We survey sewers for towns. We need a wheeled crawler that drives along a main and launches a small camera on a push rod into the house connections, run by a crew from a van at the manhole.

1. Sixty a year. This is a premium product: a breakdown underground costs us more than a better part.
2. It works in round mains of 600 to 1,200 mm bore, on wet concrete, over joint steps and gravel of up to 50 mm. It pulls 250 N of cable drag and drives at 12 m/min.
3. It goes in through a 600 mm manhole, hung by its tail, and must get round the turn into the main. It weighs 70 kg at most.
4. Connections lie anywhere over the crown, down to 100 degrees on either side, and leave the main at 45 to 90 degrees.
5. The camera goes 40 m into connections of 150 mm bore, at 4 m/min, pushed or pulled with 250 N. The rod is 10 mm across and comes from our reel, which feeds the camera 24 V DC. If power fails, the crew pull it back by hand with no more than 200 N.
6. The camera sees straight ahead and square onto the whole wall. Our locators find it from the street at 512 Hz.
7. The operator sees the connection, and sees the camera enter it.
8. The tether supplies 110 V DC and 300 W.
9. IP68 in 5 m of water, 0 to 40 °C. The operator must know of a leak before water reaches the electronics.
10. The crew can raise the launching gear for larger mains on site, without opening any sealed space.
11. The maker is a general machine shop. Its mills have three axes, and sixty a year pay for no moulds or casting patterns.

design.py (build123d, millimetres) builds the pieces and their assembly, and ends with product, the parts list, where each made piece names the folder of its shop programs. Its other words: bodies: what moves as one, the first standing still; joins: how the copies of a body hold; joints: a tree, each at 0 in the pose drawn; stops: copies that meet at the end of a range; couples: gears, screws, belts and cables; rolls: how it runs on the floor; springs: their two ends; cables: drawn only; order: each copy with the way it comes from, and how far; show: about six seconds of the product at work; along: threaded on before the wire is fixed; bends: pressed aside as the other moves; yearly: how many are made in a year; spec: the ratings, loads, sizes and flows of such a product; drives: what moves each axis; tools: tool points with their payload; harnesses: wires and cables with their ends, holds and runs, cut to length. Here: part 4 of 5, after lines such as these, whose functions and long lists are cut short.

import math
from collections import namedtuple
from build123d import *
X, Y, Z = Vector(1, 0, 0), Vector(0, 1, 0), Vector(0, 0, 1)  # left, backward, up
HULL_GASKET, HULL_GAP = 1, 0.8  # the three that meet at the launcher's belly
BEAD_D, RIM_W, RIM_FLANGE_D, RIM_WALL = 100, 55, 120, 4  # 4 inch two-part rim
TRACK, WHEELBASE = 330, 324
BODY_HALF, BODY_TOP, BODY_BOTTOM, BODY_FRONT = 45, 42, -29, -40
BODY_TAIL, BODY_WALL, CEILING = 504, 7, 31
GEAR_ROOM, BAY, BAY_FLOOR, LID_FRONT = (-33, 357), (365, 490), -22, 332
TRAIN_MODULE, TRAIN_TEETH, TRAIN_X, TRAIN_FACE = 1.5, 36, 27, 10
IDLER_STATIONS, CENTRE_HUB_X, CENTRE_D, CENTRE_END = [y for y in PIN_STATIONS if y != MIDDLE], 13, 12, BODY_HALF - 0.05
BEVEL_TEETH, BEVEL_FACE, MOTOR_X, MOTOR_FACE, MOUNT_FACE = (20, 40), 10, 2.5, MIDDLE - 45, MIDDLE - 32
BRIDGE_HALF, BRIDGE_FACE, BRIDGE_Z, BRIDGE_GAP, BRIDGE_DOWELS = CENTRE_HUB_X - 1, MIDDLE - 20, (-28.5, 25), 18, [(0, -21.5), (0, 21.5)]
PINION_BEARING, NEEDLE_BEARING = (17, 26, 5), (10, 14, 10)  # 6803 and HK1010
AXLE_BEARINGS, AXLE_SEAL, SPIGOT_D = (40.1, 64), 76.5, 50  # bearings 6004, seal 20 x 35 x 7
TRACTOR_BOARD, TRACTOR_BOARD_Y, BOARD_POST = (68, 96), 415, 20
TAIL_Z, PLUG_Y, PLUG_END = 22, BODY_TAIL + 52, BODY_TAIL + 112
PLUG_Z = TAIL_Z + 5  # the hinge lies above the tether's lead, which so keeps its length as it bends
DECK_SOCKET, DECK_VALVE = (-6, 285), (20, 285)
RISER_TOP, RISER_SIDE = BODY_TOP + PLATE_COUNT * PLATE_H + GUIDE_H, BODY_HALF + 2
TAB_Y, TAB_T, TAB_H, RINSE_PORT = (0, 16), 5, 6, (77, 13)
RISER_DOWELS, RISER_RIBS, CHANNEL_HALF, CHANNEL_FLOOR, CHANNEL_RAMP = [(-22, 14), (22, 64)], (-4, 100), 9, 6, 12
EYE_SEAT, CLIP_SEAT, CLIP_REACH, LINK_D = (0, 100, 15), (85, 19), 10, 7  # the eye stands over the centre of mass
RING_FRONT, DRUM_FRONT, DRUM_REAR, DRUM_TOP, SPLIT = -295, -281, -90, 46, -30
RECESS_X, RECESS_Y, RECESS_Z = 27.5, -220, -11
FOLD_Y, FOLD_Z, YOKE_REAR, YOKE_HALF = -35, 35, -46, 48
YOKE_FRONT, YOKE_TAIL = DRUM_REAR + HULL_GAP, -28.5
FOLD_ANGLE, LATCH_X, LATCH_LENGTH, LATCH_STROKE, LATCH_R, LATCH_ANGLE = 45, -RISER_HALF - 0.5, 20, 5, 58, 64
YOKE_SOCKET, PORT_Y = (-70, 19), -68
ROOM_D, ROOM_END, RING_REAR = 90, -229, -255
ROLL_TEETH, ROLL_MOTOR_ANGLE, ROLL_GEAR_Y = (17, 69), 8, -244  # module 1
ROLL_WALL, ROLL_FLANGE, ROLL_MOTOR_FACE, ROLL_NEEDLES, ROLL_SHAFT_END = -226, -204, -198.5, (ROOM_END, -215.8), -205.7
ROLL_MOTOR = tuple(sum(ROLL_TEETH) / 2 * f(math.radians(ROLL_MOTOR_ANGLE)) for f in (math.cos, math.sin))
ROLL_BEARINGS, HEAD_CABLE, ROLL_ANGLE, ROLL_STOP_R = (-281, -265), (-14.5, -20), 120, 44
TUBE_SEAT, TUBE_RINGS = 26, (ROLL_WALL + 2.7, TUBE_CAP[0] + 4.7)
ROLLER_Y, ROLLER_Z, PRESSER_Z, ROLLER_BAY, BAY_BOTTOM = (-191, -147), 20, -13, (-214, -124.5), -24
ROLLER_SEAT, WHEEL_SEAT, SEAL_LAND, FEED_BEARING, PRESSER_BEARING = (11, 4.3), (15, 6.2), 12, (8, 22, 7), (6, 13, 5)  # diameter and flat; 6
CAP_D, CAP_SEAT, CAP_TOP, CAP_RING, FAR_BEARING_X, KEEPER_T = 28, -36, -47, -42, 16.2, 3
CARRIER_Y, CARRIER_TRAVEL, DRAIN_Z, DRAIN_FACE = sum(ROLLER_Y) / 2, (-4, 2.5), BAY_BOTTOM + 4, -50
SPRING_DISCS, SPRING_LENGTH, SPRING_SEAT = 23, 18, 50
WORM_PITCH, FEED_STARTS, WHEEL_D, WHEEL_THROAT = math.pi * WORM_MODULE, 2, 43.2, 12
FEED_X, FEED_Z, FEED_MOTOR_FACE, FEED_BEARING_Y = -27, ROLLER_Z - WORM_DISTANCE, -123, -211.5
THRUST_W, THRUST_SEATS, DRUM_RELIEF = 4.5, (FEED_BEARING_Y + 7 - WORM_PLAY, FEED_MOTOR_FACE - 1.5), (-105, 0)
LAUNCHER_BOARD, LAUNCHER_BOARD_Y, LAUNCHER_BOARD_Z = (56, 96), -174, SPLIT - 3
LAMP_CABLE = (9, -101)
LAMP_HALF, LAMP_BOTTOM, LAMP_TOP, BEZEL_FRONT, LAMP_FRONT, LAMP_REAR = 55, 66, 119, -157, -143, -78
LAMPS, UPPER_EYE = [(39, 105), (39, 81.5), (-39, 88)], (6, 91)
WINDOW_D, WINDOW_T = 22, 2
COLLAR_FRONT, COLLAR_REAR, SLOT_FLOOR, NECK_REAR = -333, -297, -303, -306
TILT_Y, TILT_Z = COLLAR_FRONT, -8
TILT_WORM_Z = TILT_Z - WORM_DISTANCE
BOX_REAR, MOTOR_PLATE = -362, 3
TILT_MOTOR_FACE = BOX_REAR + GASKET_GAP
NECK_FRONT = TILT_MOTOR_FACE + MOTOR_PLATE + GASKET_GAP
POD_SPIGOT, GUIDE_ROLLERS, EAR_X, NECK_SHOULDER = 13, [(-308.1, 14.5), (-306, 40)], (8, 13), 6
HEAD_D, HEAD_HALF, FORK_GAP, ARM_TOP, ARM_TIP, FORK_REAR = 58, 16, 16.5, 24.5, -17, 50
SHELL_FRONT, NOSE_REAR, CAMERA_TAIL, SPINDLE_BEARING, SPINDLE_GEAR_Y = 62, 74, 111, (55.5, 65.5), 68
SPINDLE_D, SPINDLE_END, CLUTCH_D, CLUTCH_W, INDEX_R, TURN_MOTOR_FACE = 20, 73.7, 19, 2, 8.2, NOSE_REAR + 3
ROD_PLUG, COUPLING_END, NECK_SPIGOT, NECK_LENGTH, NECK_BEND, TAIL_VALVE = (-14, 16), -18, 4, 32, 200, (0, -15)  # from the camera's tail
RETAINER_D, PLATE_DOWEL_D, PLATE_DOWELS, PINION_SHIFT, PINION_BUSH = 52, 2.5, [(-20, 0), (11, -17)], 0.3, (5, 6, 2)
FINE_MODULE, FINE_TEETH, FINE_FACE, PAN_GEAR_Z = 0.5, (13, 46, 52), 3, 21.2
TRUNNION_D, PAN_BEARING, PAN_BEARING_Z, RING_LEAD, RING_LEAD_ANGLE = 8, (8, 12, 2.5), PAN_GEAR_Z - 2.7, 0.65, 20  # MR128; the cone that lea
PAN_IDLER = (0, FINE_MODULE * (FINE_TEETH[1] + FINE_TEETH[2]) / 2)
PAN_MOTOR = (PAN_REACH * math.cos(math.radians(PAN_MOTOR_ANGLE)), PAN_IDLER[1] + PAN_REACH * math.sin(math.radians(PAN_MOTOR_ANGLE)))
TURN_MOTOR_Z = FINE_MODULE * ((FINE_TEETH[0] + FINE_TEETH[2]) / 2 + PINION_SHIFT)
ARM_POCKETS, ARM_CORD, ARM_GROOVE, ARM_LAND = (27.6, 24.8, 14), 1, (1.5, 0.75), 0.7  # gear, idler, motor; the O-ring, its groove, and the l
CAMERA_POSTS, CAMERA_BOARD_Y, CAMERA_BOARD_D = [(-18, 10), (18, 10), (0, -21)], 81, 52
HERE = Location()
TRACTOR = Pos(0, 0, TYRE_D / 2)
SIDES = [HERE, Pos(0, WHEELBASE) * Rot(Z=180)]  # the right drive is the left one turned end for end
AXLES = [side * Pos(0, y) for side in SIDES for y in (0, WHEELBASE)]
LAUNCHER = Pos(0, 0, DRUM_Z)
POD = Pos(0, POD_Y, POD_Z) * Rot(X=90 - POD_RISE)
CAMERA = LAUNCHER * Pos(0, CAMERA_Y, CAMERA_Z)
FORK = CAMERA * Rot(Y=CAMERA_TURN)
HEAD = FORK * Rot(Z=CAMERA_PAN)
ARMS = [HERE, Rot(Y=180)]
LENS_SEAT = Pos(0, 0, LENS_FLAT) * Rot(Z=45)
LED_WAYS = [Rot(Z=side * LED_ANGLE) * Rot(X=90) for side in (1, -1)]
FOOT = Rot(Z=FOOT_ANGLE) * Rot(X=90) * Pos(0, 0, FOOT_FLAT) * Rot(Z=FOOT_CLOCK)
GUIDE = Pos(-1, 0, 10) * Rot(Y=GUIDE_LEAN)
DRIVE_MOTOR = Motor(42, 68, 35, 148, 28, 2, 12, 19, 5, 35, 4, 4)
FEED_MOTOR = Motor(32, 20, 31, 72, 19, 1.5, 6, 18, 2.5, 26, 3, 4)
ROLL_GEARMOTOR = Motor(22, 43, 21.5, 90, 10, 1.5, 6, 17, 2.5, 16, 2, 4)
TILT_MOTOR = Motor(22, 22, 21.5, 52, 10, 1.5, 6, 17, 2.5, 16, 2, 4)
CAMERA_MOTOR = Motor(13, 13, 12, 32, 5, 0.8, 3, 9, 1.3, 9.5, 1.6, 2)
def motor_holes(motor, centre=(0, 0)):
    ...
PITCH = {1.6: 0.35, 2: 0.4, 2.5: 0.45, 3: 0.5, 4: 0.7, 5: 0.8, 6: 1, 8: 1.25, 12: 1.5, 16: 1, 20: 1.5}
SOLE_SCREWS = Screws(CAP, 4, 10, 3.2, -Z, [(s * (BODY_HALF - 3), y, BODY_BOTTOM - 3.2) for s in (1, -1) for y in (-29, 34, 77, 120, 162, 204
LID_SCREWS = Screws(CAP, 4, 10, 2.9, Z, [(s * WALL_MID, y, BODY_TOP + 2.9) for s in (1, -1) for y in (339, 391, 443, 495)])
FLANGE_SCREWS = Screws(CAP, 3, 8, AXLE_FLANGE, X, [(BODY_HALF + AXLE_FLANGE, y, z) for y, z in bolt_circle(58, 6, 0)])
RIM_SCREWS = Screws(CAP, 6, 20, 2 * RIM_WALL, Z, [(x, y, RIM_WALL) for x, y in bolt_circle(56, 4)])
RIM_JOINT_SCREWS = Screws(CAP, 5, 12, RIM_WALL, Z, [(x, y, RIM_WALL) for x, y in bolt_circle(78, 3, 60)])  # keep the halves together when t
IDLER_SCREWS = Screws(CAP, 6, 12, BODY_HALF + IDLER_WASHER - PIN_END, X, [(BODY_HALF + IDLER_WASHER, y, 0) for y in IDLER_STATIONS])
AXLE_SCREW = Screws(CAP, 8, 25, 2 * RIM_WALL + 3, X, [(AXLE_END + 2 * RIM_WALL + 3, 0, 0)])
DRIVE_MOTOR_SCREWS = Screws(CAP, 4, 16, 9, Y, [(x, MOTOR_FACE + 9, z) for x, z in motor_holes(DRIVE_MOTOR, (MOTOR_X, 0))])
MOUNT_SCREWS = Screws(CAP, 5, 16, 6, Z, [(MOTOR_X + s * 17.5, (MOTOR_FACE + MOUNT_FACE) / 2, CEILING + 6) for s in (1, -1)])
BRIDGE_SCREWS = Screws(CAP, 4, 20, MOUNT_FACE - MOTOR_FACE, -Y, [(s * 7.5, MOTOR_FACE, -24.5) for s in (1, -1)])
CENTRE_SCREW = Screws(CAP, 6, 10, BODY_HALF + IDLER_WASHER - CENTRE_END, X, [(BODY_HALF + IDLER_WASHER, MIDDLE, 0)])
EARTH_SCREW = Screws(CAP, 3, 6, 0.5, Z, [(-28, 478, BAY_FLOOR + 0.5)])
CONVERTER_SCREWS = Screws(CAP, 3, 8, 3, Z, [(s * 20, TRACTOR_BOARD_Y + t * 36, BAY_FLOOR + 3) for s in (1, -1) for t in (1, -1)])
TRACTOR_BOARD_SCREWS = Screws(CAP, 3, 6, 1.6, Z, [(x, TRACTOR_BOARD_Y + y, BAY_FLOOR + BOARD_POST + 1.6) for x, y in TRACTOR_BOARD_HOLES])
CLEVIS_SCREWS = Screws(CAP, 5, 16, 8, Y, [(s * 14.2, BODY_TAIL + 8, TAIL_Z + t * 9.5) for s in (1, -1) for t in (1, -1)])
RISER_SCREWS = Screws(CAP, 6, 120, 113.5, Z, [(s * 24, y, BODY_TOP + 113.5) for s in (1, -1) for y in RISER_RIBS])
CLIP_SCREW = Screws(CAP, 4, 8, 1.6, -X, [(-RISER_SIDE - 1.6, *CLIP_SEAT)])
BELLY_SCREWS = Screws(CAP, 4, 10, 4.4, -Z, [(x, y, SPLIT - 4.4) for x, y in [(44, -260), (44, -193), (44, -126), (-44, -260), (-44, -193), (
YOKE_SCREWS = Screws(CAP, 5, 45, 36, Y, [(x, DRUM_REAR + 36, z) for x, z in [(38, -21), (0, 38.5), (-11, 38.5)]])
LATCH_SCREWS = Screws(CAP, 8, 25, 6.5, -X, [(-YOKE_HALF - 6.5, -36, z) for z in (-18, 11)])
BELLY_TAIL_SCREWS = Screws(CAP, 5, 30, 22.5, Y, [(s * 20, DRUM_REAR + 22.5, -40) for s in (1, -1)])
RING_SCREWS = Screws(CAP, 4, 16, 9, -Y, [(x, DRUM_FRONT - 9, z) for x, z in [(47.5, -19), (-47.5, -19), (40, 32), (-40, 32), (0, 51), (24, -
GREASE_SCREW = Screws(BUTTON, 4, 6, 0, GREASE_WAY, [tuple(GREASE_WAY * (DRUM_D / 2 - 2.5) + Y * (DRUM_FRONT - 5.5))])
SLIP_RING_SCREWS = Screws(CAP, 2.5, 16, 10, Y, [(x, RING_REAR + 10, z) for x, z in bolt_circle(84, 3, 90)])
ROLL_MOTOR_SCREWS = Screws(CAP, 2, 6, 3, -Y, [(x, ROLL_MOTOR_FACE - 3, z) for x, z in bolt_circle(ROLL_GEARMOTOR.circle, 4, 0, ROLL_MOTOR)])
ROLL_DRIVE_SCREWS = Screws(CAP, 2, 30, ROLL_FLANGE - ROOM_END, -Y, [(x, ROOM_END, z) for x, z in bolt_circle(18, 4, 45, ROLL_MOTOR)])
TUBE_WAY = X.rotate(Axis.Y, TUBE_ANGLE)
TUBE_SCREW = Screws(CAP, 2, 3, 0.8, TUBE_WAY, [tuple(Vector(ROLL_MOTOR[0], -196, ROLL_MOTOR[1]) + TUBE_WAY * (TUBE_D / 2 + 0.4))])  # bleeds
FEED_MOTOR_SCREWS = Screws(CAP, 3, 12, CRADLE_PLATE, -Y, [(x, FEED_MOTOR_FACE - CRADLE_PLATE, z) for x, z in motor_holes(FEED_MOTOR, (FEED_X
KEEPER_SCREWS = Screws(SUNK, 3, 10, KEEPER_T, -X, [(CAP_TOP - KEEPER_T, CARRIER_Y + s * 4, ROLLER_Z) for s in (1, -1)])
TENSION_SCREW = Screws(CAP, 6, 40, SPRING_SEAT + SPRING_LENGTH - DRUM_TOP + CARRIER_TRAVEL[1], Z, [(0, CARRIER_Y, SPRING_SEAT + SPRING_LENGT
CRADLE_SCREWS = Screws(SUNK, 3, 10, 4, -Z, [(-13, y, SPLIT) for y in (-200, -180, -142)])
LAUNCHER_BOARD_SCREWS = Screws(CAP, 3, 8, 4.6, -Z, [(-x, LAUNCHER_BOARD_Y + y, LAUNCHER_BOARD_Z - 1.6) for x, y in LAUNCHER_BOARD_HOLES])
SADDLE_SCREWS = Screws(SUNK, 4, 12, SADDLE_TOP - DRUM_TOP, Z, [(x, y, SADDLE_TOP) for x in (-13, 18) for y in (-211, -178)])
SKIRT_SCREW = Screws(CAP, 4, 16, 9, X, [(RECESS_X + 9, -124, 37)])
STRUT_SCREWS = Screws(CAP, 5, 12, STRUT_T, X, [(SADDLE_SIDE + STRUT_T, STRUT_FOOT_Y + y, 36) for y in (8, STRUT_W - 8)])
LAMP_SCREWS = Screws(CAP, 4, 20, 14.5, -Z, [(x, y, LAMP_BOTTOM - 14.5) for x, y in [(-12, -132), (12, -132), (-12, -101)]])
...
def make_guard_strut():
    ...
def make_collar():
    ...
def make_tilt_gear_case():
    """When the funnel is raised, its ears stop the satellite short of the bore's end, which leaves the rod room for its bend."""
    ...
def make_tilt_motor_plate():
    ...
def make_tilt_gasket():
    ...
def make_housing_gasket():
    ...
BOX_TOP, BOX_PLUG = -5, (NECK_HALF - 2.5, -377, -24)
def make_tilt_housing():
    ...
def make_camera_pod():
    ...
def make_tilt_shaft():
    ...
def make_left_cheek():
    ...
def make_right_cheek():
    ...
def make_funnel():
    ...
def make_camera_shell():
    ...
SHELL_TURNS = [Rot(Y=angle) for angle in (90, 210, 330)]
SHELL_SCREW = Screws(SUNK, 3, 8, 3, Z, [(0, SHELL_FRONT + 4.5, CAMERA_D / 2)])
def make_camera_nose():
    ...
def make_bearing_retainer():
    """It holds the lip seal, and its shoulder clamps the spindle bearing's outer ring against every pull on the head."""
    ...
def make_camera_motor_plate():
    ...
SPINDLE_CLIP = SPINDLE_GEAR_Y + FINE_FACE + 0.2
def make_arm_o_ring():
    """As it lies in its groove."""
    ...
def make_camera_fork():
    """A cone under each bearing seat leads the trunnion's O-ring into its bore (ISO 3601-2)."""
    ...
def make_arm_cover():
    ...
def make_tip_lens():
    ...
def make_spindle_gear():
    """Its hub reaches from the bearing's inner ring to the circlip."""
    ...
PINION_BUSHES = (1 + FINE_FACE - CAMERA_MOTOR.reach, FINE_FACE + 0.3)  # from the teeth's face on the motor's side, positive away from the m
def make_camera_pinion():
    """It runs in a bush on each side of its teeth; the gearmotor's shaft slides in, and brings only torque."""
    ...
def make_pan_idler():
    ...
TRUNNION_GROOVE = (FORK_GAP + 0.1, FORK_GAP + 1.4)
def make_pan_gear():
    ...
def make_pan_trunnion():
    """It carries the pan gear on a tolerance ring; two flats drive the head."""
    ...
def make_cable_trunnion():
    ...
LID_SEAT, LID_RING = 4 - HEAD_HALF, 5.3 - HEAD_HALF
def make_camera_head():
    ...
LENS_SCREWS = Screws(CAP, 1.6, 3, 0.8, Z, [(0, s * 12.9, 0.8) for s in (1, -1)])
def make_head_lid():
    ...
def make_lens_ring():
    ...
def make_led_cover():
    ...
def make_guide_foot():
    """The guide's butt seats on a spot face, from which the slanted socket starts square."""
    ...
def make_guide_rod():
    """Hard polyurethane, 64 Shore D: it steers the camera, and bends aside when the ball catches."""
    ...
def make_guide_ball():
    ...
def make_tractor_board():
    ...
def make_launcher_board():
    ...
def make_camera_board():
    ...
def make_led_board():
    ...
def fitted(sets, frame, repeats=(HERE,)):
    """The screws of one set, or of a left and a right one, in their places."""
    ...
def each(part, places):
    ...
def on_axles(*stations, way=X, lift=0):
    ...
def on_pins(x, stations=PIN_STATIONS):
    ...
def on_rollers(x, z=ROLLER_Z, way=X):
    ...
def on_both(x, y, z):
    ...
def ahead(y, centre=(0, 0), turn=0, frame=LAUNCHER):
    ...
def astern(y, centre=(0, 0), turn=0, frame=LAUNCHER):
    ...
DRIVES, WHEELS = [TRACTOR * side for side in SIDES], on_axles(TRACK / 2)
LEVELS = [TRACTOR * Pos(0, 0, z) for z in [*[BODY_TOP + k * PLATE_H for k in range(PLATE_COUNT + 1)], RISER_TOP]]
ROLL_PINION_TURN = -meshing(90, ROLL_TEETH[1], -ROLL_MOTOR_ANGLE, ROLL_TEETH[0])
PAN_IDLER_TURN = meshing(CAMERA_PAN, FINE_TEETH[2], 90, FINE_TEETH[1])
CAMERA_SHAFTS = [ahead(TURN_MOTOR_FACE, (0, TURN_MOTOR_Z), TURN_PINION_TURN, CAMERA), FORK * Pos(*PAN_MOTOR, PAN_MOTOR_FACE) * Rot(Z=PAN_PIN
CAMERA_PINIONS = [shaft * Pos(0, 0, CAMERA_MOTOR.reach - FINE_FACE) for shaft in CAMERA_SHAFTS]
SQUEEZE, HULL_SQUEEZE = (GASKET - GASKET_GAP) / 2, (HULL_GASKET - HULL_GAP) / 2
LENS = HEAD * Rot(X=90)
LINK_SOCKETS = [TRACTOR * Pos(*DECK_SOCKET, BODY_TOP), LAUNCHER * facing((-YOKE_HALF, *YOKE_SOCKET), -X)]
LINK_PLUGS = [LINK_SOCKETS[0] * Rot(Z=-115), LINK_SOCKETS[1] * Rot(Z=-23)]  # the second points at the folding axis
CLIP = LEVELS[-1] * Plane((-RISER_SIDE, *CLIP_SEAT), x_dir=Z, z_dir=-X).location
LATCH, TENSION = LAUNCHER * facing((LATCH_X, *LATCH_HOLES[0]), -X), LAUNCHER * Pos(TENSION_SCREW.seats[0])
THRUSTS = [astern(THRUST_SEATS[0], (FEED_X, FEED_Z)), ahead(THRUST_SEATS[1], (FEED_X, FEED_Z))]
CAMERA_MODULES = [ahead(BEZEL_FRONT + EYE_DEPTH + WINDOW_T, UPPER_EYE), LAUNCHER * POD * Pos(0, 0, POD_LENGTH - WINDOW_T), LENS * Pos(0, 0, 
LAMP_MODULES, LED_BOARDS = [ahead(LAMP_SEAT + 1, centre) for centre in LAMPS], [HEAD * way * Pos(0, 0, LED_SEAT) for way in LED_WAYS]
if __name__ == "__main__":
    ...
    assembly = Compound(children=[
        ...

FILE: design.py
        TRACTOR * make_bevel_bridge(),  # Bevel bridge-1
        *each(make_bush(*NEEDLE_BEARING), [astern(BRIDGE_FACE, (MOTOR_X, 0), 0, drive) for drive in DRIVES] + [astern(y, ROLL_MOTOR) for y in ROLL_NEEDLES]),  # Needle bearing
        *each(make_dowel(4, 10), [astern(MOUNT_FACE - 5, centre, 0, drive) for drive in DRIVES for centre in BRIDGE_DOWELS]),  # Bridge dowel
        *fitted(BRIDGE_SCREWS, TRACTOR, SIDES),  # Bridge screw
        TRACTOR * Pos(0, TRACTOR_BOARD_Y, BAY_FLOOR) * make_converter(),  # Converter-1
        *fitted(CONVERTER_SCREWS, TRACTOR),  # Converter screw
        *fitted(EARTH_SCREW, TRACTOR),  # Earth screw
        TRACTOR * facing(EARTH_SCREW.seats[0], -Z) * make_ring(3.2, 6, EARTH_SCREW.grip),  # Earth washer-1
        *each(make_board_post(), [TRACTOR * Pos(x, y, BAY_FLOOR) for x, y, _ in TRACTOR_BOARD_SCREWS.seats]),  # Board post
        TRACTOR * Pos(0, TRACTOR_BOARD_Y, BAY_FLOOR + BOARD_POST) * make_tractor_board(),  # Tractor board-1
        *fitted(TRACTOR_BOARD_SCREWS, TRACTOR),  # Tractor board screw
        astern(BODY_TAIL, (0, TAIL_Z), 0, TRACTOR) * make_gland(),  # Tail gland-1
        TRACTOR * make_plug_clevis(),  # Plug clevis-1
        *fitted(CLEVIS_SCREWS, TRACTOR),  # Clevis screw
        TRACTOR * make_plug_body(),  # Plug body-1
        *each(make_shoulder_screw(8), [TRACTOR * facing((s * 27.3, PLUG_Y, PLUG_Z), X * s) for s in (1, -1)]),  # Plug pin
        astern(PLUG_END, (0, TAIL_Z), 0, TRACTOR) * make_tether_socket(),  # Tether socket-1
        *each(make_axle_extension(), WHEELS),  # Axle extension
        *each(make_inner_rim(), [wheel * Rot(X=180) for wheel in WHEELS]),  # Inner rim
        *each(make_outer_rim(), WHEELS),  # Outer rim
        *each(make_tyre(), WHEELS),  # Tyre
        *each(make_inner_tube(), WHEELS),  # Inner tube
        *fitted(RIM_JOINT_SCREWS, HERE, WHEELS),  # Rim joint screw
        *fitted(RIM_SCREWS, HERE, WHEELS),  # Rim screw
        *each(make_hub_cap(), on_axles(TRACK / 2 + RIM_WALL)),  # Hub cap
        *fitted(AXLE_SCREW, TRACTOR, AXLES),  # Axle screw
        *each(make_height_plate(), LEVELS[:-2]),  # Height plate
        LEVELS[-2] * make_guide_plate(),  # Guide plate-1
        LEVELS[-1] * make_adapter(),  # Adapter-1
        *each(make_dowel(6, 12), [level * Pos(*centre, -6) for level in LEVELS for centre in RISER_DOWELS]),  # Riser dowel
        *fitted(RISER_SCREWS, TRACTOR),  # Riser screw
        LEVELS[-1] * Pos(EYE_SEAT) * make_eye_bolt(),  # Lifting eye-1
        LEVELS[-1] * facing((RISER_SIDE, *RINSE_PORT), X) * make_fill_valve(),  # Rinse nipple-1
        *each(make_fill_valve(), [TRACTOR * Pos(*DECK_VALVE, BODY_TOP), LAUNCHER * facing(DRUM_VALVE, X)]),  # Fill valve
        *each(make_panel_socket(12, 15, 8), LINK_SOCKETS),  # Link socket
        *each(make_link_plug(), LINK_PLUGS),  # Link plug
        CLIP * make_cable_clip(),  # Cable clip-1
        *fitted(CLIP_SCREW, LEVELS[-1]),  # Clip screw
        LAUNCHER * make_folding_yoke(),  # Folding yoke-1
        *each(make_shoulder_screw(16), on_both(RECESS_X + 0.5, FOLD_Y, FOLD_Z)),  # Fold pin
        *each(make_bush(8.02, 12, 10), on_both(RECESS_X - 10.5, FOLD_Y, FOLD_Z)),  # Fold bush
        LAUNCHER * make_latch_arm(),  # Latch arm-1
        *fitted(LATCH_SCREWS, LAUNCHER),  # Latch arm screw
        LATCH * make_latch_body(),  # Fold latch-1
        LATCH * make_latch_pin(),  # Fold latch pin-1
        ahead(YOKE_FRONT + HULL_SQUEEZE) * make_yoke_gasket(),  # Yoke gasket-1
        *fitted(YOKE_SCREWS, LAUNCHER),  # Yoke screw
        *fitted(BELLY_TAIL_SCREWS, LAUNCHER),  # Belly tail screw
        LAUNCHER * make_launcher_housing(),  # Launcher housing-1
        LAUNCHER * make_belly_shell(),  # Belly shell-1
        LAUNCHER * Pos(0, 0, SPLIT - HULL_GAP - HULL_SQUEEZE) * make_belly_gasket(),  # Belly gasket-1
        *fitted(BELLY_SCREWS, LAUNCHER),  # Belly screw
        LAUNCHER * make_roll_housing(),  # Roll housing-1
        ahead(DRUM_FRONT + HULL_SQUEEZE) * make_roll_gasket(),  # Roll gasket-1
        *fitted(RING_SCREWS, LAUNCHER),  # Roll housing screw
        *fitted([GREASE_SCREW, YOKE_PLUGS], LAUNCHER),  # Blanking screw
        LAUNCHER * make_roll_sleeve(),  # Roll sleeve-1
        *each(make_inner_ring(60, 78, 10), map(astern, ROLL_BEARINGS)),  # Roll bearing inner
        *each(make_outer_ring(60, 78, 10), map(astern, ROLL_BEARINGS)),  # Roll bearing outer
        ahead(ROLL_BEARINGS[0] - 1) * make_lip_seal(65, 80, 8),  # Front roll seal-1
        astern(ROOM_END) * make_lip_seal(50, 58, 4),  # Rear roll seal-1
        LAUNCHER * Pos(0, RING_REAR) * make_slip_ring_stator(),  # Slip ring stator-1
        LAUNCHER * Pos(0, RING_REAR) * make_slip_ring_rotor(),  # Slip ring rotor-1
        *fitted(SLIP_RING_SCREWS, LAUNCHER),  # Slip ring screw
        astern(ROLL_GEAR_Y, turn=90) * make_roll_gear(),  # Roll gear-1
        astern(ROLL_GEAR_Y + 5, (0, -22.5), 90) * make_key(4, 8),  # Roll key-1
        astern(ROLL_GEAR_Y + 10, turn=180) * make_circlip(47, 57.2, 2),  # Roll circlip-1
        ahead(ROLL_PINION_Y, ROLL_MOTOR, ROLL_PINION_TURN) * make_roll_pinion(),  # Roll pinion-1
        LAUNCHER * make_pinion_carrier(),  # Pinion carrier-1
        LAUNCHER * make_roll_motor_flange(),  # Roll motor flange-1
        *fitted(ROLL_DRIVE_SCREWS, LAUNCHER),  # Roll drive screw
        ahead(ROLL_MOTOR_FACE, ROLL_MOTOR, 45) * make_gearmotor(ROLL_GEARMOTOR),  # Roll motor-1
        ahead(ROLL_MOTOR_FACE, ROLL_MOTOR, ROLL_PINION_TURN) * make_gearmotor_shaft(ROLL_GEARMOTOR),  # Roll motor shaft-1
        *fitted(ROLL_MOTOR_SCREWS, LAUNCHER),  # Roll motor screw
        LAUNCHER * make_motor_tube(),  # Motor tube-1
        *each(make_o_ring(24.2, 1), [astern(y, ROLL_MOTOR) for y in TUBE_RINGS]),  # Tube O-ring
        *fitted(TUBE_SCREW, LAUNCHER),  # Tube screw
        LAUNCHER * facing(TUBE_SCREW.seats[0], -TUBE_WAY) * Pos(0, 0, -0.1) * make_ring(2, 4, 1),  # Tube screw seal-1
        LAUNCHER * make_tube_cap(),  # Tube cap-1
        LAUNCHER * facing((22, PORT_Y, ROLL_MOTOR[1]), X) * make_cable_nipple(),  # Cable nipple-1
        LAUNCHER * make_rod_tube(),  # Rod tube-1
        astern(YOKE_REAR - 2) * make_o_ring(19.5, 1.5),  # Rod tube O-ring-1
        *each(make_roller_shaft(), on_rollers(0)),  # Roller shaft
        *each(make_feed_roller(), on_rollers(0)),  # Feed roller
        *each(make_feed_worm_wheel(), on_rollers(FEED_X)),  # Feed worm wheel
        *each(make_inner_ring(*FEED_BEARING), on_rollers(CAP_SEAT - FEED_BEARING[2]) + on_rollers(FAR_BEARING_X)),  # Feed bearing inner
        *each(make_outer_ring(*FEED_BEARING), on_rollers(CAP_SEAT - FEED_BEARING[2]) + on_rollers(FAR_BEARING_X)),  # Feed bearing outer
        *each(make_lip_seal(SEAL_LAND, *FEED_BEARING[1:]), on_rollers(-16.8)),  # Feed shaft seal
        *each(make_lip_seal(*FEED_BEARING), on_rollers(FAR_BEARING_X - 7.1)),  # Feed bearing seal
        *each(make_bush(12, 16, 8), on_both(7, TILT_Y, TILT_Z)),  # Long bush
        *each(make_lip_seal(12, 16, 3), on_both(17.5, TILT_Y, TILT_Z)),  # Shaft seal
        *each(make_shaft_plug(), on_rollers(0)),  # Shaft plug
        *each(make_o_ring(CAP_D - 2.7, 1.5), on_rollers(CAP_RING)),  # Plug O-ring
        LAUNCHER * make_plug_keeper(),  # Plug keeper-1
        *fitted(KEEPER_SCREWS, LAUNCHER),  # Keeper screw
        LAUNCHER * make_roller_carrier(),  # Roller carrier-1
        *each(make_pressure_roller(), on_rollers(0, PRESSER_Z)),  # Pressure roller
        *each(make_inner_ring(*PRESSER_BEARING), on_rollers(0.2, PRESSER_Z) + on_rollers(-0.2, PRESSER_Z, -X)),  # Roller bearing inner
        *each(make_outer_ring(*PRESSER_BEARING), on_rollers(0.2, PRESSER_Z) + on_rollers(-0.2, PRESSER_Z, -X)),  # Roller bearing outer
        *each(make_dowel(6, 16), on_rollers(-8, PRESSER_Z)),  # Roller pin
        LAUNCHER * Pos(0, CARRIER_Y, SPRING_SEAT) * make_pressure_spring(),  # Pressure spring-1
        *fitted(TENSION_SCREW, LAUNCHER),  # Tension screw
        LAUNCHER * facing((0, CARRIER_Y, DRAIN_Z), -X) * make_drain_tube(),  # Drain tube-1
        LAUNCHER * make_worm_cradle(),  # Worm cradle-1
        *fitted(CRADLE_SCREWS, LAUNCHER),  # Cradle screw
        ahead(FEED_MOTOR_FACE, (FEED_X, FEED_Z), 90) * make_worm(FEED_MOTOR.rise + THRUST_W, [FEED_MOTOR_FACE - y for y in reversed(ROLLER_Y)], [], 89, FEED_STARTS),  # Feed worm-1
        *each(make_ring(6, 11.8, THRUST_W - 1.6), [seat * Pos(0, 0, 1.6) for seat in THRUSTS]),  # Thrust bearing inner
        *each(make_ring(6.2, 12, 1.5), THRUSTS),  # Thrust bearing outer
        astern(FEED_BEARING_Y, (FEED_X, FEED_Z)) * make_inner_ring(6, 13, 5),  # Worm bearing inner-1
        astern(FEED_BEARING_Y, (FEED_X, FEED_Z)) * make_outer_ring(6, 13, 5),  # Worm bearing outer-1
        ahead(FEED_MOTOR_FACE, (FEED_X, FEED_Z)) * make_gearmotor(FEED_MOTOR),  # Feed motor-1
        ahead(FEED_MOTOR_FACE, (FEED_X, FEED_Z), 90) * make_gearmotor_shaft(FEED_MOTOR),  # Feed motor shaft-1
        *fitted(FEED_MOTOR_SCREWS, LAUNCHER),  # Feed motor screw
        LAUNCHER * Pos(0, LAUNCHER_BOARD_Y, LAUNCHER_BOARD_Z) * Rot(Y=180) * make_launcher_board(),  # Launcher board-1

        *each(make_ring(3.2, 6, 3), [LAUNCHER * Pos(x, y, LAUNCHER_BOARD_Z) for x, y, _ in LAUNCHER_BOARD_SCREWS.seats]),  # Launcher board spacer
        *fitted(LAUNCHER_BOARD_SCREWS, LAUNCHER),  # Launcher board screw
        LAUNCHER * make_saddle(),  # Saddle-1
        *fitted(SADDLE_SCREWS, LAUNCHER),  # Saddle screw
        *fitted(SKIRT_SCREW, LAUNCHER),  # Skirt screw
        *each(make_o_ring(11, 2), [LAUNCHER * Pos(*LAMP_CABLE, z) for z in (DRUM_TOP + 0.775, LAMP_BOTTOM - 0.775)]),  # Saddle O-ring
        LAUNCHER * make_lamp_housing(),  # Lamp housing-1
        *fitted(LAMP_SCREWS, LAUNCHER),  # Lamp screw
        LAUNCHER * make_lamp_bezel(),  # Lamp bezel-1
        ahead(LAMP_FRONT + SQUEEZE) * make_bezel_gasket(),  # Bezel gasket-1
        *fitted(BEZEL_SCREWS, LAUNCHER),  # Bezel screw
        *each(make_glass(WINDOW_D), [ahead(BEZEL_FRONT + 3, centre) for centre in LAMPS]),  # Lamp glass
        *each(make_led_board(), LED_BOARDS),  # LED board
        *each(make_lamp_module(), LAMP_MODULES),  # Lamp module
        *each(make_camera_module(), CAMERA_MODULES),  # Camera module
        *each(make_glass(WINDOW_D), CAMERA_MODULES[::2]),  # Lens window
        LAUNCHER * make_guard_strut(),  # Guard strut-1
        LAUNCHER * make_guard(),  # Guard-1
        *fitted(STRUT_SCREWS, LAUNCHER),  # Strut screw
        LAUNCHER * make_collar(),  # Collar-1
        astern(COLLAR_REAR - 5.5, (0, -ROLL_STOP_R)) * make_dowel(4, 10),  # Roll stop pin-1
        *each(make_o_ring(6, 1.5), [astern(y, HEAD_CABLE) for y in (NECK_REAR + 0.6, COLLAR_REAR - 1.6)]),  # Collar O-ring
        *fitted(COLLAR_SCREWS, LAUNCHER),  # Collar screw
        LAUNCHER * make_tilt_gear_case(),  # Tilt gear case-1
        *each(make_guide_roller(), [LAUNCHER * facing((0, *centre), X) for centre in GUIDE_ROLLERS]),  # Guide roller
        *each(make_dowel(4, 2 * EAR_X[1]), [LAUNCHER * facing((-EAR_X[1], *centre), X) for centre in GUIDE_ROLLERS]),  # Guide roller pin
        *fitted(NECK_SCREWS, LAUNCHER),  # Tie screw
        *fitted(NECK_PLUG, LAUNCHER),  # Grease screw
        ahead(NECK_FRONT + SQUEEZE) * make_tilt_gasket(),  # Tilt gasket-1
        ahead(TILT_MOTOR_FACE + MOTOR_PLATE) * make_tilt_motor_plate(),  # Tilt motor plate-1
        *fitted(TILT_PLATE_SCREWS, LAUNCHER),  # Tilt plate screw
        ahead(TILT_MOTOR_FACE + SQUEEZE) * make_housing_gasket(),  # Housing gasket-1
        astern(TILT_MOTOR_FACE, (0, TILT_WORM_Z)) * make_gearmotor(TILT_MOTOR),  # Tilt motor-1
        astern(TILT_MOTOR_FACE, (0, TILT_WORM_Z), -90) * make_gearmotor_shaft(TILT_MOTOR),  # Tilt motor shaft-1
        *fitted(TILT_MOTOR_SCREWS, LAUNCHER),  # Tilt motor screw
        astern(TILT_MOTOR_FACE, (0, TILT_WORM_Z), -90) * make_worm(4.1, [TILT_Y - TILT_MOTOR_FACE], [(8, 40.5)], 47.5),  # Tilt worm-1
        astern(TILT_Y + 12, (0, TILT_WORM_Z)) * make_bush(6.02, 10, 8),  # Worm bush-1
        astern(TILT_MOTOR_FACE + MOTOR_PLATE, (0, TILT_WORM_Z)) * make_ring(6.2, 11, 1),  # Thrust washer-1
        LAUNCHER * facing((0, TILT_Y, TILT_Z), X) * make_tilt_worm_wheel(),  # Tilt worm wheel-1
        LAUNCHER * facing((0, TILT_Y, TILT_Z), X) * make_tilt_shaft(),  # Tilt shaft-1
        LAUNCHER * facing((0, TILT_Y + 3.5, TILT_Z), X) * make_key(4, 12),  # Tilt key-1
        LAUNCHER * make_tilt_housing(),  # Tilt housing-1
        *fitted(BOX_SCREWS, LAUNCHER),  # Tilt housing screw
        LAUNCHER * facing(BOX_PLUG, X, 80) * make_fill_plug(),  # Fill plug-1
        LAUNCHER * POD * make_camera_pod(),  # Camera pod-1
        LAUNCHER * POD * Pos(0, 0, POD_SPIGOT + 0.8) * make_o_ring(27, 2),  # Pod O-ring-1
        *fitted(POD_SCREWS, LAUNCHER * POD),  # Pod screw
        CAMERA_MODULES[1] * make_glass(30),  # Pod window-1
        LAUNCHER * make_left_cheek(),  # Left cheek-1
        LAUNCHER * make_right_cheek(),  # Right cheek-1
        *fitted(PIVOT_SCREWS, LAUNCHER),  # Pivot screw
        LAUNCHER * make_funnel(),  # Funnel-1
        *fitted(LUG_SCREWS, LAUNCHER),  # Lug screw
        *fitted(FUNNEL_SCREWS, LAUNCHER),  # Funnel screw
        *fitted(SPARE_SCREWS, LAUNCHER),  # Extension screw
        *fitted([*HOOD_PLUGS, *JACK_PLUGS, SKID_PLUG], LAUNCHER) + fitted(LANYARD_PLUG, LEVELS[-1]) + fitted([SADDLE_PLUG, LAMP_PLUG, BEZEL_PLUG], LAUNCHER),  # Plug screw
        CAMERA * make_camera_shell(),  # Camera shell-1
        *fitted(SHELL_SCREW, CAMERA, SHELL_TURNS),  # Shell screw
        astern(CAMERA_TAIL, frame=CAMERA) * make_rod_coupling(),  # Rod coupling-1
        astern(CAMERA_TAIL, frame=CAMERA) * make_rod_plug(),  # Rod plug-1
        CAMERA * make_rod_neck(),  # Rod neck-1
        astern(CAMERA_TAIL, TAIL_VALVE, frame=CAMERA) * make_valve_insert(5),  # Camera fill valve-1
        CAMERA * make_camera_nose(),  # Camera nose-1
        astern(NOSE_REAR - 2.6, frame=CAMERA) * make_o_ring(51.3, 1.5),  # Shell O-ring-1
        CAMERA * make_bearing_retainer(),  # Bearing retainer-1
        astern(SPINDLE_BEARING[0] + 0.575, frame=CAMERA) * make_o_ring(32.5, 1.5),  # Retainer O-ring-1
        *fitted(RETAINER_SCREWS, CAMERA),  # Retainer screw
        ahead(SPINDLE_BEARING[0] - 1, frame=CAMERA) * make_lip_seal(24, 32, 4),  # Spindle seal-1
        astern(SPINDLE_BEARING[0], frame=CAMERA) * make_inner_ring(SPINDLE_D, 32, 10),  # Spindle bearing inner-1
        astern(SPINDLE_BEARING[0], frame=CAMERA) * make_outer_ring(SPINDLE_D, 32, 10),  # Spindle bearing outer-1
        astern(SPINDLE_GEAR_Y, frame=FORK) * make_spindle_gear(),  # Spindle gear-1
        astern(SPINDLE_GEAR_Y + (FINE_FACE - CLUTCH_W) / 2, frame=FORK) * make_tolerance_ring(),  # Spindle tolerance ring-1
        HEAD * Pos(0, 0, PAN_GEAR_Z + (FINE_FACE - CLUTCH_W) / 2) * make_tolerance_ring(),  # Tolerance ring-1
        astern(SPINDLE_CLIP + 0.04, frame=FORK) * make_circlip(19, 24.2, 1.2),  # Spindle circlip-1
        ahead(SPINDLE_END, (0, -INDEX_R), frame=FORK) * make_dowel(2, 3),  # Index magnet-1
        ahead(NOSE_REAR + 3, frame=CAMERA) * make_camera_motor_plate(),  # Camera motor plate-1
        *each(make_gearmotor(CAMERA_MOTOR), [ahead(TURN_MOTOR_FACE, (0, TURN_MOTOR_Z), 0, CAMERA), FORK * Pos(*PAN_MOTOR, PAN_MOTOR_FACE)]),  # Camera motor
        *each(make_gearmotor_shaft(CAMERA_MOTOR), CAMERA_SHAFTS),  # Camera motor shaft
        *each(make_camera_pinion(), CAMERA_PINIONS),  # Camera pinion
        *each(make_bush(*PINION_BUSH), [pinion * Pos(0, 0, z) for pinion in CAMERA_PINIONS for z in PINION_BUSHES]),  # Pinion bush
        *each(make_dowel(PLATE_DOWEL_D, 6), [astern(NOSE_REAR - 3, centre, 0, CAMERA) for centre in PLATE_DOWELS]),  # Plate dowel
        *fitted(TURN_MOTOR_SCREWS, CAMERA),  # Rotation motor screw
        *fitted(PAN_MOTOR_SCREWS, FORK),  # Pan motor screw
        CAMERA * make_capsule_stator(),  # Capsule slip ring stator-1
        FORK * make_capsule_rotor(),  # Capsule slip ring rotor-1
        astern(CAMERA_BOARD_Y, frame=CAMERA) * make_camera_board(),  # Camera board-1
        *each(make_ring(2.2, 4, CAMERA_BOARD_Y - NOSE_REAR - 3), [astern(NOSE_REAR + 3, centre, 0, CAMERA) for centre in CAMERA_POSTS]),  # Camera board spacer
        *fitted(CAMERA_BOARD_SCREWS, CAMERA),  # Camera board screw
        FORK * make_camera_fork(),  # Camera fork-1
        *each(make_arm_cover(), [FORK * arm for arm in ARMS]),  # Arm cover
        *each(make_arm_o_ring(), [FORK * arm * Pos(0, 0, ARM_TOP - ARM_GROOVE[1] / 2) for arm in ARMS]),  # Arm O-ring
        *fitted(COVER_SCREWS, FORK, ARMS),  # Cover screw
        *each(make_tip_lens(), [FORK * arm for arm in ARMS]),  # Tip lens
        *each(make_inner_ring(*PAN_BEARING), [FORK * arm * Pos(0, 0, PAN_BEARING_Z) for arm in ARMS]),  # Pan bearing inner
        *each(make_outer_ring(*PAN_BEARING), [FORK * arm * Pos(0, 0, PAN_BEARING_Z) for arm in ARMS]),  # Pan bearing outer
        *each(make_o_ring(6.2, 1), [FORK * arm * Pos(0, 0, sum(TRUNNION_GROOVE) / 2) for arm in ARMS]),  # Trunnion O-ring
        FORK * Pos(*PAN_IDLER, PAN_GEAR_Z) * Rot(Z=PAN_IDLER_TURN) * make_pan_idler(),  # Pan idler-1
        FORK * Pos(*PAN_IDLER, FORK_GAP) * make_dowel(3, 10),  # Pan idler pin-1
        HEAD * Pos(0, 0, PAN_GEAR_Z) * make_pan_gear(),  # Pan gear-1
        HEAD * make_pan_trunnion(),  # Pan trunnion-1
        HEAD * ARMS[1] * make_cable_trunnion(),  # Cable trunnion-1
        HEAD * make_camera_head(),  # Camera head-1
        HEAD * make_head_lid(),  # Head lid-1
        HEAD * Pos(0, 0, LID_RING) * make_o_ring(31.3, 1.5),  # Head lid O-ring-1
        *fitted(HEAD_LID_SCREWS, HEAD),  # Head lid screw
        LENS * LENS_SEAT * make_lens_ring(),  # Lens ring-1
        *fitted(LENS_SCREWS, LENS * LENS_SEAT),  # Lens screw
        *each(make_led_cover(), [HEAD * way for way in LED_WAYS]),  # LED cover
        HEAD * FOOT * make_guide_foot(),  # Guide foot-1
        *fitted(FOOT_SCREWS, HEAD * FOOT),  # Foot screw
        HEAD * FOOT * GUIDE * make_guide_rod(),  # Guide rod-1
        HEAD * FOOT * GUIDE * make_guide_ball(),  # Guide ball-1
    ])


# ======== The product
def c(name, *numbers):
    """Copies by their numbers."""
    return [f"{name}-{k}" for k in numbers or (1,)]


def lot(name, count, batch=0):
    """So many copies in a row: the first such batch, or a later one."""
    return c(name, *range(batch * count + 1, (batch + 1) * count + 1))


def one(names, number=1):
    return [f"{name}-{number}" for name in names.split(", ")]


def made(names, material, finish):
    return {name: {"folder": name.lower().replace(" ", "_"), "material": material, "finish": finish} for name in names.split(", ")}


def bought(names, label, material="stainless steel 304", finish="stainless steel", **more):
    return {name: {"bought": label, "material": material, "finish": finish, **more} for name in names.split(", ")}


def male(d, length):
    return [{"male": True, "d": d, "pitch": PITCH[d], "from": [0, 0, 0], "to": [0, 0, -length]}]


def gearmotor(name, motor, label, grams):
    threads = [{"male": False, "d": motor.m, "pitch": PITCH[motor.m], "from": [x, y, 0], "to": [x, y, -2.2 * motor.m]} for x, y in motor_holes(motor)]
    return bought(name, label, "steel", "grey zinc steel", grams=grams, threads=threads) | bought(name + " shaft", label, "steel C45", "steel", grams=round(motor.shaft ** 2 * (motor.reach + 2 * motor.shaft) / 160))


def shoulder_screw(name, length):
    return bought(name, f"shoulder screw ISO 7379, 8 x {length}, M6", threads=[{"male": True, "d": 6, "pitch": PITCH[6], "from": [0, 0, -length], "to": [0, 0, -length - 11]}])


def plug_thread(is_male, start=5):
    return [{"male": is_male, "d": 12, "pitch": 1, "from": [0, 0, start], "to": [0, 0, start + 8]}]


def bearing(name, label, material="bearing steel 100Cr6"):
    return bought(f"{name} inner, {name} outer", label, material, "steel")


def rubber(name, label):
    return bought(name, label, "rubber NBR", "black rubber")


def bush(name, size):
    return bought(name, f"sintered bronze bush {size}", "sintered bronze", "bronze")


def circlip(name, size):
    return bought(name, f"shaft circlip DIN 471 {size}", "spring steel", "blackened steel", flexible=True)


# Every screw and stud in metal goes in with medium thread lock. Gears, worms and seals are greased for life.
SCREW_SETS = {
    "Sole": SOLE_SCREWS, "Lid": LID_SCREWS, "Flange": FLANGE_SCREWS, "Bevel": BEVEL_SCREWS, "Drive motor": DRIVE_MOTOR_SCREWS, "Mount": MOUNT_SCREWS, "Converter": CONVERTER_SCREWS, "Earth": EARTH_SCREW,
    "Tractor board": TRACTOR_BOARD_SCREWS, "Clevis": CLEVIS_SCREWS, "Rim": RIM_SCREWS, "Axle": AXLE_SCREW, "Riser": RISER_SCREWS, "Yoke": YOKE_SCREWS, "Belly tail": BELLY_TAIL_SCREWS,
    "Belly": BELLY_SCREWS, "Roll housing": RING_SCREWS, "Blanking": GREASE_SCREW, "Slip ring": SLIP_RING_SCREWS, "Roll motor": ROLL_MOTOR_SCREWS, "Tube": TUBE_SCREW, "Cradle": CRADLE_SCREWS,
    "Feed motor": FEED_MOTOR_SCREWS, "Launcher board": LAUNCHER_BOARD_SCREWS, "Saddle": SADDLE_SCREWS, "Skirt": SKIRT_SCREW, "Lamp": LAMP_SCREWS, "Bezel": BEZEL_SCREWS, "Strut": STRUT_SCREWS,
    "Collar": COLLAR_SCREWS, "Tie": NECK_SCREWS, "Grease": NECK_PLUG, "Tilt plate": TILT_PLATE_SCREWS, "Tilt motor": TILT_MOTOR_SCREWS, "Pod": POD_SCREWS[0], "Pivot": PIVOT_SCREWS[0],
    "Lug": LUG_SCREWS[0], "Funnel": FUNNEL_SCREWS[0], "Extension": SPARE_SCREWS[0], "Shell": SHELL_SCREW, "Rotation motor": TURN_MOTOR_SCREWS, "Pan motor": PAN_MOTOR_SCREWS,
    "Camera board": CAMERA_BOARD_SCREWS, "Cover": COVER_SCREWS, "Head lid": HEAD_LID_SCREWS, "Lens": LENS_SCREWS, "Foot": FOOT_SCREWS,
    "Idler": IDLER_SCREWS, "Rim joint": RIM_JOINT_SCREWS, "Clip": CLIP_SCREW, "Plug": SKID_PLUG, "Bridge": BRIDGE_SCREWS, "Centre": CENTRE_SCREW, "Latch arm": LATCH_SCREWS,
    "Roll drive": ROLL_DRIVE_SCREWS, "Keeper": KEEPER_SCREWS, "Tension": TENSION_SCREW, "Tilt housing": BOX_SCREWS, "Retainer": RETAINER_SCREWS}
ALUMINIUM, STAINLESS, KEY = "aluminium 6061-T6", "stainless steel 303", "parallel key DIN 6885 A"
PLUNGER = "spring index plunger M12 x 1.5 with pull ring, pin 8, stroke 5"
PIECES = (
    made("Tractor body, Sole plate, Bay lid, Axle housing, Plug body, Adapter", "brass C360", "#b6bcc6 nickel")
    | made("Axle extension", "steel C45", "zinc steel")
    | made("Axle, Hub cap, Plug clevis, Folding yoke, Roll sleeve, Pinion carrier, Bearing retainer, Roller carrier, Rod tube, Drain tube, Cable nipple, Tilt shaft, Pan gear, Pan trunnion, Cable trunnion, Camera shell",
           STAINLESS, "stainless steel")
    | made("Axle gear, Idler gear, Centre gear, Idler pin, Roll gear, Roll motor flange, Camera pinion", "alloy steel 42CrMo4", "steel")
    | made("Pressure roller, Guide roller, Spindle gear, Pan idler", "phosphor bronze", "bronze")
    | made("Inner rim, Outer rim, Motor mount, Worm cradle, Camera motor plate, Camera fork, Arm cover, Camera head, Head lid, Lens ring, Guide foot", ALUMINIUM, "anodised aluminium")
    | made("Height plate, Guide plate, Lamp housing, Camera nose", ALUMINIUM, "#1c1c1e anodised aluminium")
    | made("Launcher housing, Belly shell, Roll housing, Shaft plug, Saddle", ALUMINIUM, "#555450 anodised aluminium")
    | made("Motor tube, Tube cap, Lamp bezel, Tilt housing, Camera pod, Left cheek, Right cheek, Funnel", ALUMINIUM, "#3a3a3c anodised aluminium")
    | made("Collar, Tilt gear case, Tilt motor plate", ALUMINIUM, "#c4c2b0 anodised aluminium")
    | made("Guard, Guard strut", "stainless steel 304", "stainless steel")
    | made("Sole gasket, Lid gasket, Yoke gasket, Roll gasket, Belly gasket, Bezel gasket, Tilt gasket, Housing gasket", "rubber NBR", "black rubber")
    | made("LED cover, Tip lens", "acrylic", "clear")
    | made("Guide rod, Guide ball", "TPU", "black plastic")
    | made("Tractor board, Launcher board, Camera board", "FR4", "green plastic") | made("LED board", "FR4", "white plastic")
    | made("Roller shaft, Feed roller", "stainless steel 420", "stainless steel") | made("Roll pinion", "case-hardening steel 16MnCr5", "steel")
    | made("Bevel bridge", ALUMINIUM, "anodised aluminium") | made("Latch arm, Plug keeper", ALUMINIUM, "#555450 anodised aluminium")
    | {f"{name} screw": {"bought": f"{s.kind} M{s.m}x{s.length}", "material": "stainless steel 304", "finish": "stainless steel"} for name, s in SCREW_SETS.items()}
    | gearmotor("Drive motor", DRIVE_MOTOR, "planetary gear motor 42 mm, 24 V, 90 W, 81:1, 40 rpm, 11 N m, encoder, suppressed", 850)
    | gearmotor("Feed motor", FEED_MOTOR, "planetary gear motor 32 mm, 24 V, 70 W, 10:1, 710 rpm, 0.72 N m, encoder, suppressed", 300)
    | gearmotor("Roll motor", ROLL_GEARMOTOR, "planetary gear motor 22 mm, 24 V, 15 W, 270:1, 18 rpm, 2.2 N m, encoder, suppressed", 165)
    | gearmotor("Tilt motor", TILT_MOTOR, "planetary gear motor 22 mm, 24 V, 10 W, 84:1, 55 rpm, 0.8 N m, encoder, suppressed", 100)
    | gearmotor("Camera motor", CAMERA_MOTOR, "spur gear motor 13 mm, 12 V, 1.5 W, 750:1, 20 rpm, 0.35 N m, Hall encoder, suppressed", 19)
    | bearing("Axle bearing", "BEARING 6004") | bearing("Worm bearing", "BEARING 686") | bearing("Roll bearing", "thin section bearing 60 x 78 x 10, radial")
    | bearing("Spindle bearing", "double row angular contact ball bearing 3804, 20 x 32 x 10") | bearing("Pan bearing", "ball bearing MR128, 8 x 12 x 2.5") | bearing("Thrust bearing", "thrust ball bearing F6-12M, 6 x 12 x 4.5")
    | bearing("Pinion bearing", "BEARING 6803") | bearing("Feed bearing", "sealed stainless ball bearing S608-2RS, 8 x 22 x 7", "stainless steel 440C")
    | bearing("Roller bearing", "sealed stainless ball bearing S686-2RS, 6 x 13 x 5", "stainless steel 440C")
    | bush("Idler bush", "16 x 20, cut to 10.8") | bush("Centre bush", "12 x 16 x 10") | bush("Fold bush", "8 x 12 x 10")
    | bush("Long bush", "12 x 16 x 8") | bush("Worm bush", "6 x 10 x 8")
    | rubber("Axle seal", "rotary shaft seal 20 x 35 x 7, two opposed lips, 1 bar, nbr") | rubber("Front roll seal", "rotary shaft seal 65 x 80 x 8, two opposed lips, 1 bar, nbr") | rubber("Rear roll seal", "rotary shaft seal 50 x 58 x 4, two opposed lips, 1 bar, nbr")
    | rubber("Shaft seal", "rotary shaft seal 12 x 16 x 3, two opposed lips, 1 bar, nbr") | rubber("Spindle seal", "rotary shaft seal 24 x 32 x 4, two opposed lips, 1 bar, nbr") | rubber("Tube screw seal", "sealing washer 2 x 4 x 1, nbr")
    | rubber("Feed shaft seal", "rotary shaft seal 12 x 22 x 7, two opposed lips, 1 bar, nbr") | rubber("Feed bearing seal", "rotary shaft seal 8 x 22 x 7, two opposed lips, 1 bar, nbr")
    | rubber("Plug O-ring", "ORING 25.3x1.5") | rubber("Head lid O-ring", "ORING 31.3x1.5") | rubber("Retainer O-ring", "ORING 32.5x1.5") | rubber("Arm O-ring", "O-ring 52 x 1, nbr, laid in a shaped groove")
    | rubber("Flange O-ring", "ORING 47.3x1.5") | rubber("Saddle O-ring", "ORING 11x2") | rubber("Shell O-ring", "ORING 51.3x1.5") | rubber("Trunnion O-ring", "ORING 6.2x1")
    | rubber("Tube O-ring", "ORING 24.2x1")  # the rings on spigots and shafts are named as they sit in their grooves
    | rubber("Centre O-ring", "ORING 11.7x1.5") | rubber("Rod tube O-ring", "ORING 19.5x1.5") | rubber("Collar O-ring", "ORING 6x1.5") | rubber("Pod O-ring", "ORING 27x2")
    | circlip("Axle circlip", "17 x 1") | circlip("Roll circlip", "50 x 2") | circlip("Spindle circlip", "20 x 1.2")
    | bought("Wheel key", f"{KEY} 6 x 6 x 32") | bought("Roll key", f"{KEY} 4 x 4 x 8")

    | bought("Gear key", f"{KEY} 5 x 5 x 12", "steel C45", "steel") | bought("Tilt key", f"{KEY} 4 x 4 x 12", "steel C45", "steel")
    | shoulder_screw("Plug pin", 8) | shoulder_screw("Fold pin", 16) | bought("Riser dowel", "ISO2338 6x12")
    | bought("Centre shaft", "hardened and ground shaft 12 f7 x 89.9, both ends tapped M6", "stainless steel 420",
             threads=[{"male": False, "d": 6, "pitch": PITCH[6], "from": [0, 0, s * CENTRE_END], "to": [0, 0, s * (CENTRE_END - thread_depth(CENTRE_SCREW))]} for s in (1, -1)])
    | bought("Bonded seal ring", "bonded seal M5, 5.7 x 9 x 1, nitrile") | rubber("Bonded seal lip", "bonded seal M5, 5.7 x 9 x 1, nitrile")
    | bought("Needle bearing", "drawn cup needle roller bearing HK1010, 10 x 14 x 10", "bearing steel 100Cr6", "steel", grams=4.1) | bought("Earth washer", "serrated lock washer DIN 6798 A 3.2")
    | bought("Thrust washer", "plain bearing thrust washer 6.2 x 11 x 1", "PA66-GF30", "grey plastic")
    | bought("Pressure spring", "disc spring stack, 23 x DIN 2093 A12.5, free length 23, 122 N/mm", "stainless steel 301")
    | bought("Tolerance ring", "split tolerance ring 19 x 20 x 2 of waved spring strip, slips at 1.4 N m", "stainless steel 301", flexible=True)
    | bought("Spindle tolerance ring", "split tolerance ring 19 x 20 x 2 of waved spring strip, slips at 1.0 N m", "stainless steel 301", flexible=True)
    | bought("Pinion bush", "thin-walled polymer plain bearing 5 x 6, cut to 2", "PA66-GF30", "grey plastic")
    | bought("Rod neck", "bend relief of close-wound spring wire 1 mm, 10 x 12 x 32", "stainless steel 301", flexible=True)
    | bought("Fold latch", PLUNGER, threads=[{"male": True, "d": 12, "pitch": PITCH[12], "from": [0, 0, LATCH_LENGTH], "to": [0, 0, 0]}]) | bought("Fold latch pin", PLUNGER)
    | bought("Idler washer, Centre washer", "large washer DIN 9021, 6.4 x 18 x 1.6") | bought("Cable clip", "P-clip for 7 mm cable, 10 wide") | bought("Index magnet", "rod magnet 2 x 3, N45", "NdFeB", "nickel")
    | bought("Roller pin", "hardened dowel pin ISO 8734, 6 x 16", "stainless steel 420") | bought("Guide roller pin", "hardened dowel pin ISO 8734, 4 x 26", "stainless steel 420")
    | bought("Roll stop pin, Bridge dowel", "ISO2338 4x10") | bought("Pan idler pin", "ISO2338 3x10") | bought("Plate dowel", "ISO2338 2.5x6")
    # A gear maker finishes the bevel gears and the matched worm sets to drawing, with their bores, flats and threads
    | bought("Bevel wheel", "bevel gear module 1.5, 40 teeth, hardened", "case-hardening steel 16MnCr5", "blackened steel",
             threads=[{"male": False, "d": 4, "pitch": PITCH[4], "from": [x, y, TRAIN_X - MOTOR_X], "to": [x, y, TRAIN_X - MOTOR_X - 7]} for x, y, _ in BEVEL_SCREWS.seats])
    | bought("Bevel pinion", "bevel gear module 1.5, 20 teeth, hardened", "case-hardening steel 16MnCr5", "blackened steel")
    | bought("Feed worm", "twin worm shaft module 1.25, two starts, hardened and ground", "case-hardening steel 16MnCr5", "steel")
    | bought("Tilt worm", "worm shaft module 1.25, one start, hardened and ground", "case-hardening steel 16MnCr5", "steel")
    | bought("Feed worm wheel", "throated worm wheel module 1.25, 32 teeth, for two starts", "phosphor bronze", "bronze")
    | bought("Tilt worm wheel", "throated worm wheel module 1.25, 32 teeth, for one start", "phosphor bronze", "bronze")
    | bought("Tyre", "pneumatic tyre 3.00-4 with inner tube, diamond tread, 260 x 85, 150 kg", "rubber", "#2e2d2b rubber", grams=900)
    | bought("Inner tube", "pneumatic tyre 3.00-4 with inner tube, diamond tread, 260 x 85, 150 kg", "butyl rubber", "black rubber", grams=180, flexible=True)
    | bought("Lifting eye", "eye bolt DIN580 M8, 140 kg, stainless", grams=47, threads=male(8, 11))
    | bought("Converter", "DC-DC converter module, 90 to 120 V in, 24 V 300 W out, fused, isolated, with output leads", "aluminium", "black paint", grams=110)
    | bought("Board post", "hexagon standoff M3 x 20, male and female", "brass", "nickel",
             threads=male(3, 5) + [{"male": False, "d": 3, "pitch": 0.5, "from": [0, 0, BOARD_POST], "to": [0, 0, BOARD_POST - 7]}])
    | bought("Launcher board spacer", "aluminium spacer 3.2 x 6 x 3", "aluminium", "aluminium") | bought("Camera board spacer", "aluminium spacer 2.2 x 4 x 4", "aluminium", "aluminium")
    | bought("Tail gland", "brass cable gland M12 x 1.5, IP68", "brass", "nickel", grams=14, threads=male(12, 8))
    | bought("Tether socket", "tether connector, 8 pins, 250 V 5 A, IP68, rated to lift 100 kg, with potted lead", "stainless steel 304", "black plastic", grams=120, threads=male(20, 12))
    | bought("Link socket", "panel socket M12 power, 6 pins, 63 V 8 A, IP68, with potted leads", "brass", "nickel", grams=16, threads=male(12, 8) + plug_thread(True))
    | bought("Link plug", "moulded right-angle plug M12 power, 6 pins, 63 V 8 A, IP68", "TPU", "black plastic", grams=18, threads=plug_thread(False))
    | bought("Rod coupling", "push rod coupling and 24 V DC inlet socket with long captive nut M12 x 1, 6 pins, IP68, 1500 N, angled solder cups", grams=31, threads=male(16, 4) + plug_thread(False, 1))
    | bought("Rod plug", "push rod termination plug M12 x 1, 6 pins, potting sleeve 26 deep, IP68, 1500 N", grams=17, threads=plug_thread(True, 1))
    | bought("Camera fill valve", "nitrogen fill valve insert M5 with seal", "brass", "brass", threads=male(5, 6)) | bought("Rinse nipple", "hose nipple M8 with cap", "brass", "brass", threads=male(8, 7))
    | bought("Fill valve", "nitrogen fill valve M8 with cap and seal", "brass", "brass", threads=male(8, 7))
    | bought("Relief valve", "pressure relief valve insert M8, 0.9 bar", "brass", "#8a6d2c brass", threads=male(8, 6))  # the hulls are filled to 0.7 bar at 20 °C
    | bought("Fill plug", "slotted fill plug M6 with seal", "brass", "#d8d2b4 nickel", threads=male(6, 5))
    | bought("Slip ring stator, Slip ring rotor", "through-bore pancake slip ring 60 x 89 x 11, 8 ways, 2 A", "PBT-GF30", "black plastic", grams=45)
    | bought("Capsule slip ring stator, Capsule slip ring rotor", "capsule slip ring 12.4 mm, 12 ways, 1 A", "PBT-GF30", "black plastic", grams=4)
    | bought("Camera module", "colour camera module 14 x 16, 5 V 0.5 W, solder pads", "aluminium", "black plastic", grams=6)
    | bought("Lamp module", "LED lamp module 22 mm on aluminium core, 12 V 1.8 W, 200 lm, solder pads", "aluminium", "white paint", grams=2)
    | bought("Lamp glass", "frosted glass disc 22 x 2", "glass", "white glass")
    | bought("Lens window", "sapphire window 22 x 2", "glass", "clear") | bought("Pod window", "coated glass window 30 x 2", "glass", "#9a9aa8 glass"))


def at(frame, *point):
    return list((frame * Pos(Vector(*point))).position)


def way(frame, *direction):
    return list((frame * Pos(*direction)).position - frame.position)


def hinge(name, on, place, axis, moves=None, **more):
    return {"name": name, "type": "hinge", "on": on, "moves": moves or name, "at": at(place), "axis": list(axis), **more}


def couple(follows, drive, ratio, follower, driver, **more):
    return {"follows": follows, "drive": drive, "ratio": ratio, "between": [follower, driver], **more}


def joined(first, second, how):
    return [[a, b, how] for a, b in zip(first, second * len(first) if len(second) == 1 else second)]


def idler_number(side, station):
    return 4 * side + station + (station < 2)


WHEEL_NAMES = ["left front wheel", "left rear wheel", "right rear wheel", "right front wheel"]
TRAIN_GEARS = [[*c("Idler gear", 4 * k + 1, 4 * k + 2), f"Centre gear-{k + 1}", *c("Idler gear", 4 * k + 3, 4 * k + 4)] for k in range(2)]
TRAIN_NAMES = [[f"{side} idler {k + 1}" for k in range(5)] for side in ("left", "right")]
BODIES, JOINTS, COUPLES = {"tractor": c("Tractor body")}, [], []
for k, name in enumerate(WHEEL_NAMES):
    BODIES[name] = (one("Axle, Gear key, Wheel key, Axle gear, Axle circlip, Axle extension, Inner rim, Outer rim, Tyre, Inner tube, Hub cap, Axle screw", k + 1)
                    + lot("Axle bearing inner", 2, k) + lot("Rim screw", 4, k) + lot("Rim joint screw", 3, k))
    JOINTS.append(hinge(name, "tractor", on_axles(AXLE_BEARINGS[1])[k], X))
for k, side in enumerate(("left", "right")):
    for i, name in enumerate(TRAIN_NAMES[k]):
        BODIES[name] = one("Centre gear, Bevel wheel", k + 1) + c("Centre bush", k + 1, k + 3) + lot("Bevel screw", 4, k) if i == 2 else one("Idler gear, Idler bush", idler_number(k, i))
        JOINTS.append(hinge(name, "tractor", on_pins(TRAIN_X)[5 * k + i], X))
    BODIES[f"{side} motor"] = one("Drive motor shaft, Bevel pinion, Pinion bearing inner", k + 1)
    JOINTS.append(hinge(f"{side} motor", "tractor", DRIVES[k] * Pos(MOTOR_X, MOTOR_FACE), Y))
    names, gears = [WHEEL_NAMES[2 * k], *TRAIN_NAMES[k], WHEEL_NAMES[2 * k + 1]], [f"Axle gear-{2 * k + 1}", *TRAIN_GEARS[k], f"Axle gear-{2 * k + 2}"]
    COUPLES += [couple(names[i + 1], names[i], -1, gears[i + 1], gears[i]) for i in range(6)]
    COUPLES.append(couple(f"{side} motor", names[3], BEVEL_TEETH[1] / BEVEL_TEETH[0], f"Bevel pinion-{k + 1}", f"Bevel wheel-{k + 1}"))
BODIES |= {
    "tether plug": one("Plug body, Tether socket") + lot("Plug pin", 2),
    "launcher": (one("Launcher housing, Folding yoke, Yoke gasket, Belly shell, Belly gasket, Roll housing, Blanking screw, Front roll seal, Rear roll seal, Slip ring stator, Roll motor, Motor tube, "
                     "Tube screw, Tube screw seal, Roll gasket, Rod tube O-ring, Tube cap, Cable nipple, Rod tube, Pressure spring, Worm cradle, Worm bearing outer, Feed motor, Launcher board, Saddle, Skirt screw, Lamp housing, Lamp bezel, "
                     "Bezel gasket, Camera module, Lens window, Guard strut, Guard, Fold latch, Drain tube, Latch arm, Pinion carrier, Roll motor flange, Plug keeper")
                 + one("Fill valve, Relief valve, Link socket, Link plug", 2) + lot("Needle bearing", 2, 1) + c("Blanking screw", 2, 3) + c("Plug screw", 7, 8, 9)
                 + [copy for name in "Fold bush, Belly tail screw, Roll bearing outer, Thrust bearing outer, Saddle O-ring, Tube O-ring, Strut screw, Latch arm screw".split(", ") for copy in lot(name, 2)]
                 + [copy for name in "Feed shaft seal, Feed bearing seal, Shaft plug, Plug O-ring, Keeper screw".split(", ") for copy in lot(name, 2)]
                 + [copy for name in "Yoke screw, Slip ring screw, Cradle screw, Launcher board spacer, Launcher board screw, Lamp screw, Lamp glass, Lamp module".split(", ") for copy in lot(name, 3)]
                 + [copy for name in "Roll motor screw, Roll drive screw, Feed bearing outer, Feed motor screw, Saddle screw, Bezel screw".split(", ") for copy in lot(name, 4)] + lot("Roll housing screw", 7) + lot("Belly screw", 6)),
    "fold latch": c("Fold latch pin"),
    "roll pinion": one("Roll pinion, Roll motor shaft"),
    "feed worm": one("Feed worm, Worm bearing inner, Feed motor shaft") + lot("Thrust bearing inner", 2),
    "front feed roller": one("Roller shaft, Feed roller, Feed worm wheel") + c("Feed bearing inner", 1, 3),
    "rear feed roller": one("Roller shaft, Feed roller, Feed worm wheel", 2) + c("Feed bearing inner", 2, 4),
    "carrier": c("Roller carrier") + lot("Roller pin", 2) + lot("Roller bearing inner", 4),
    "tension screw": c("Tension screw"),
    "front pressure roller": c("Pressure roller", 1) + c("Roller bearing outer", 1, 3),
    "rear pressure roller": c("Pressure roller", 2) + c("Roller bearing outer", 2, 4),
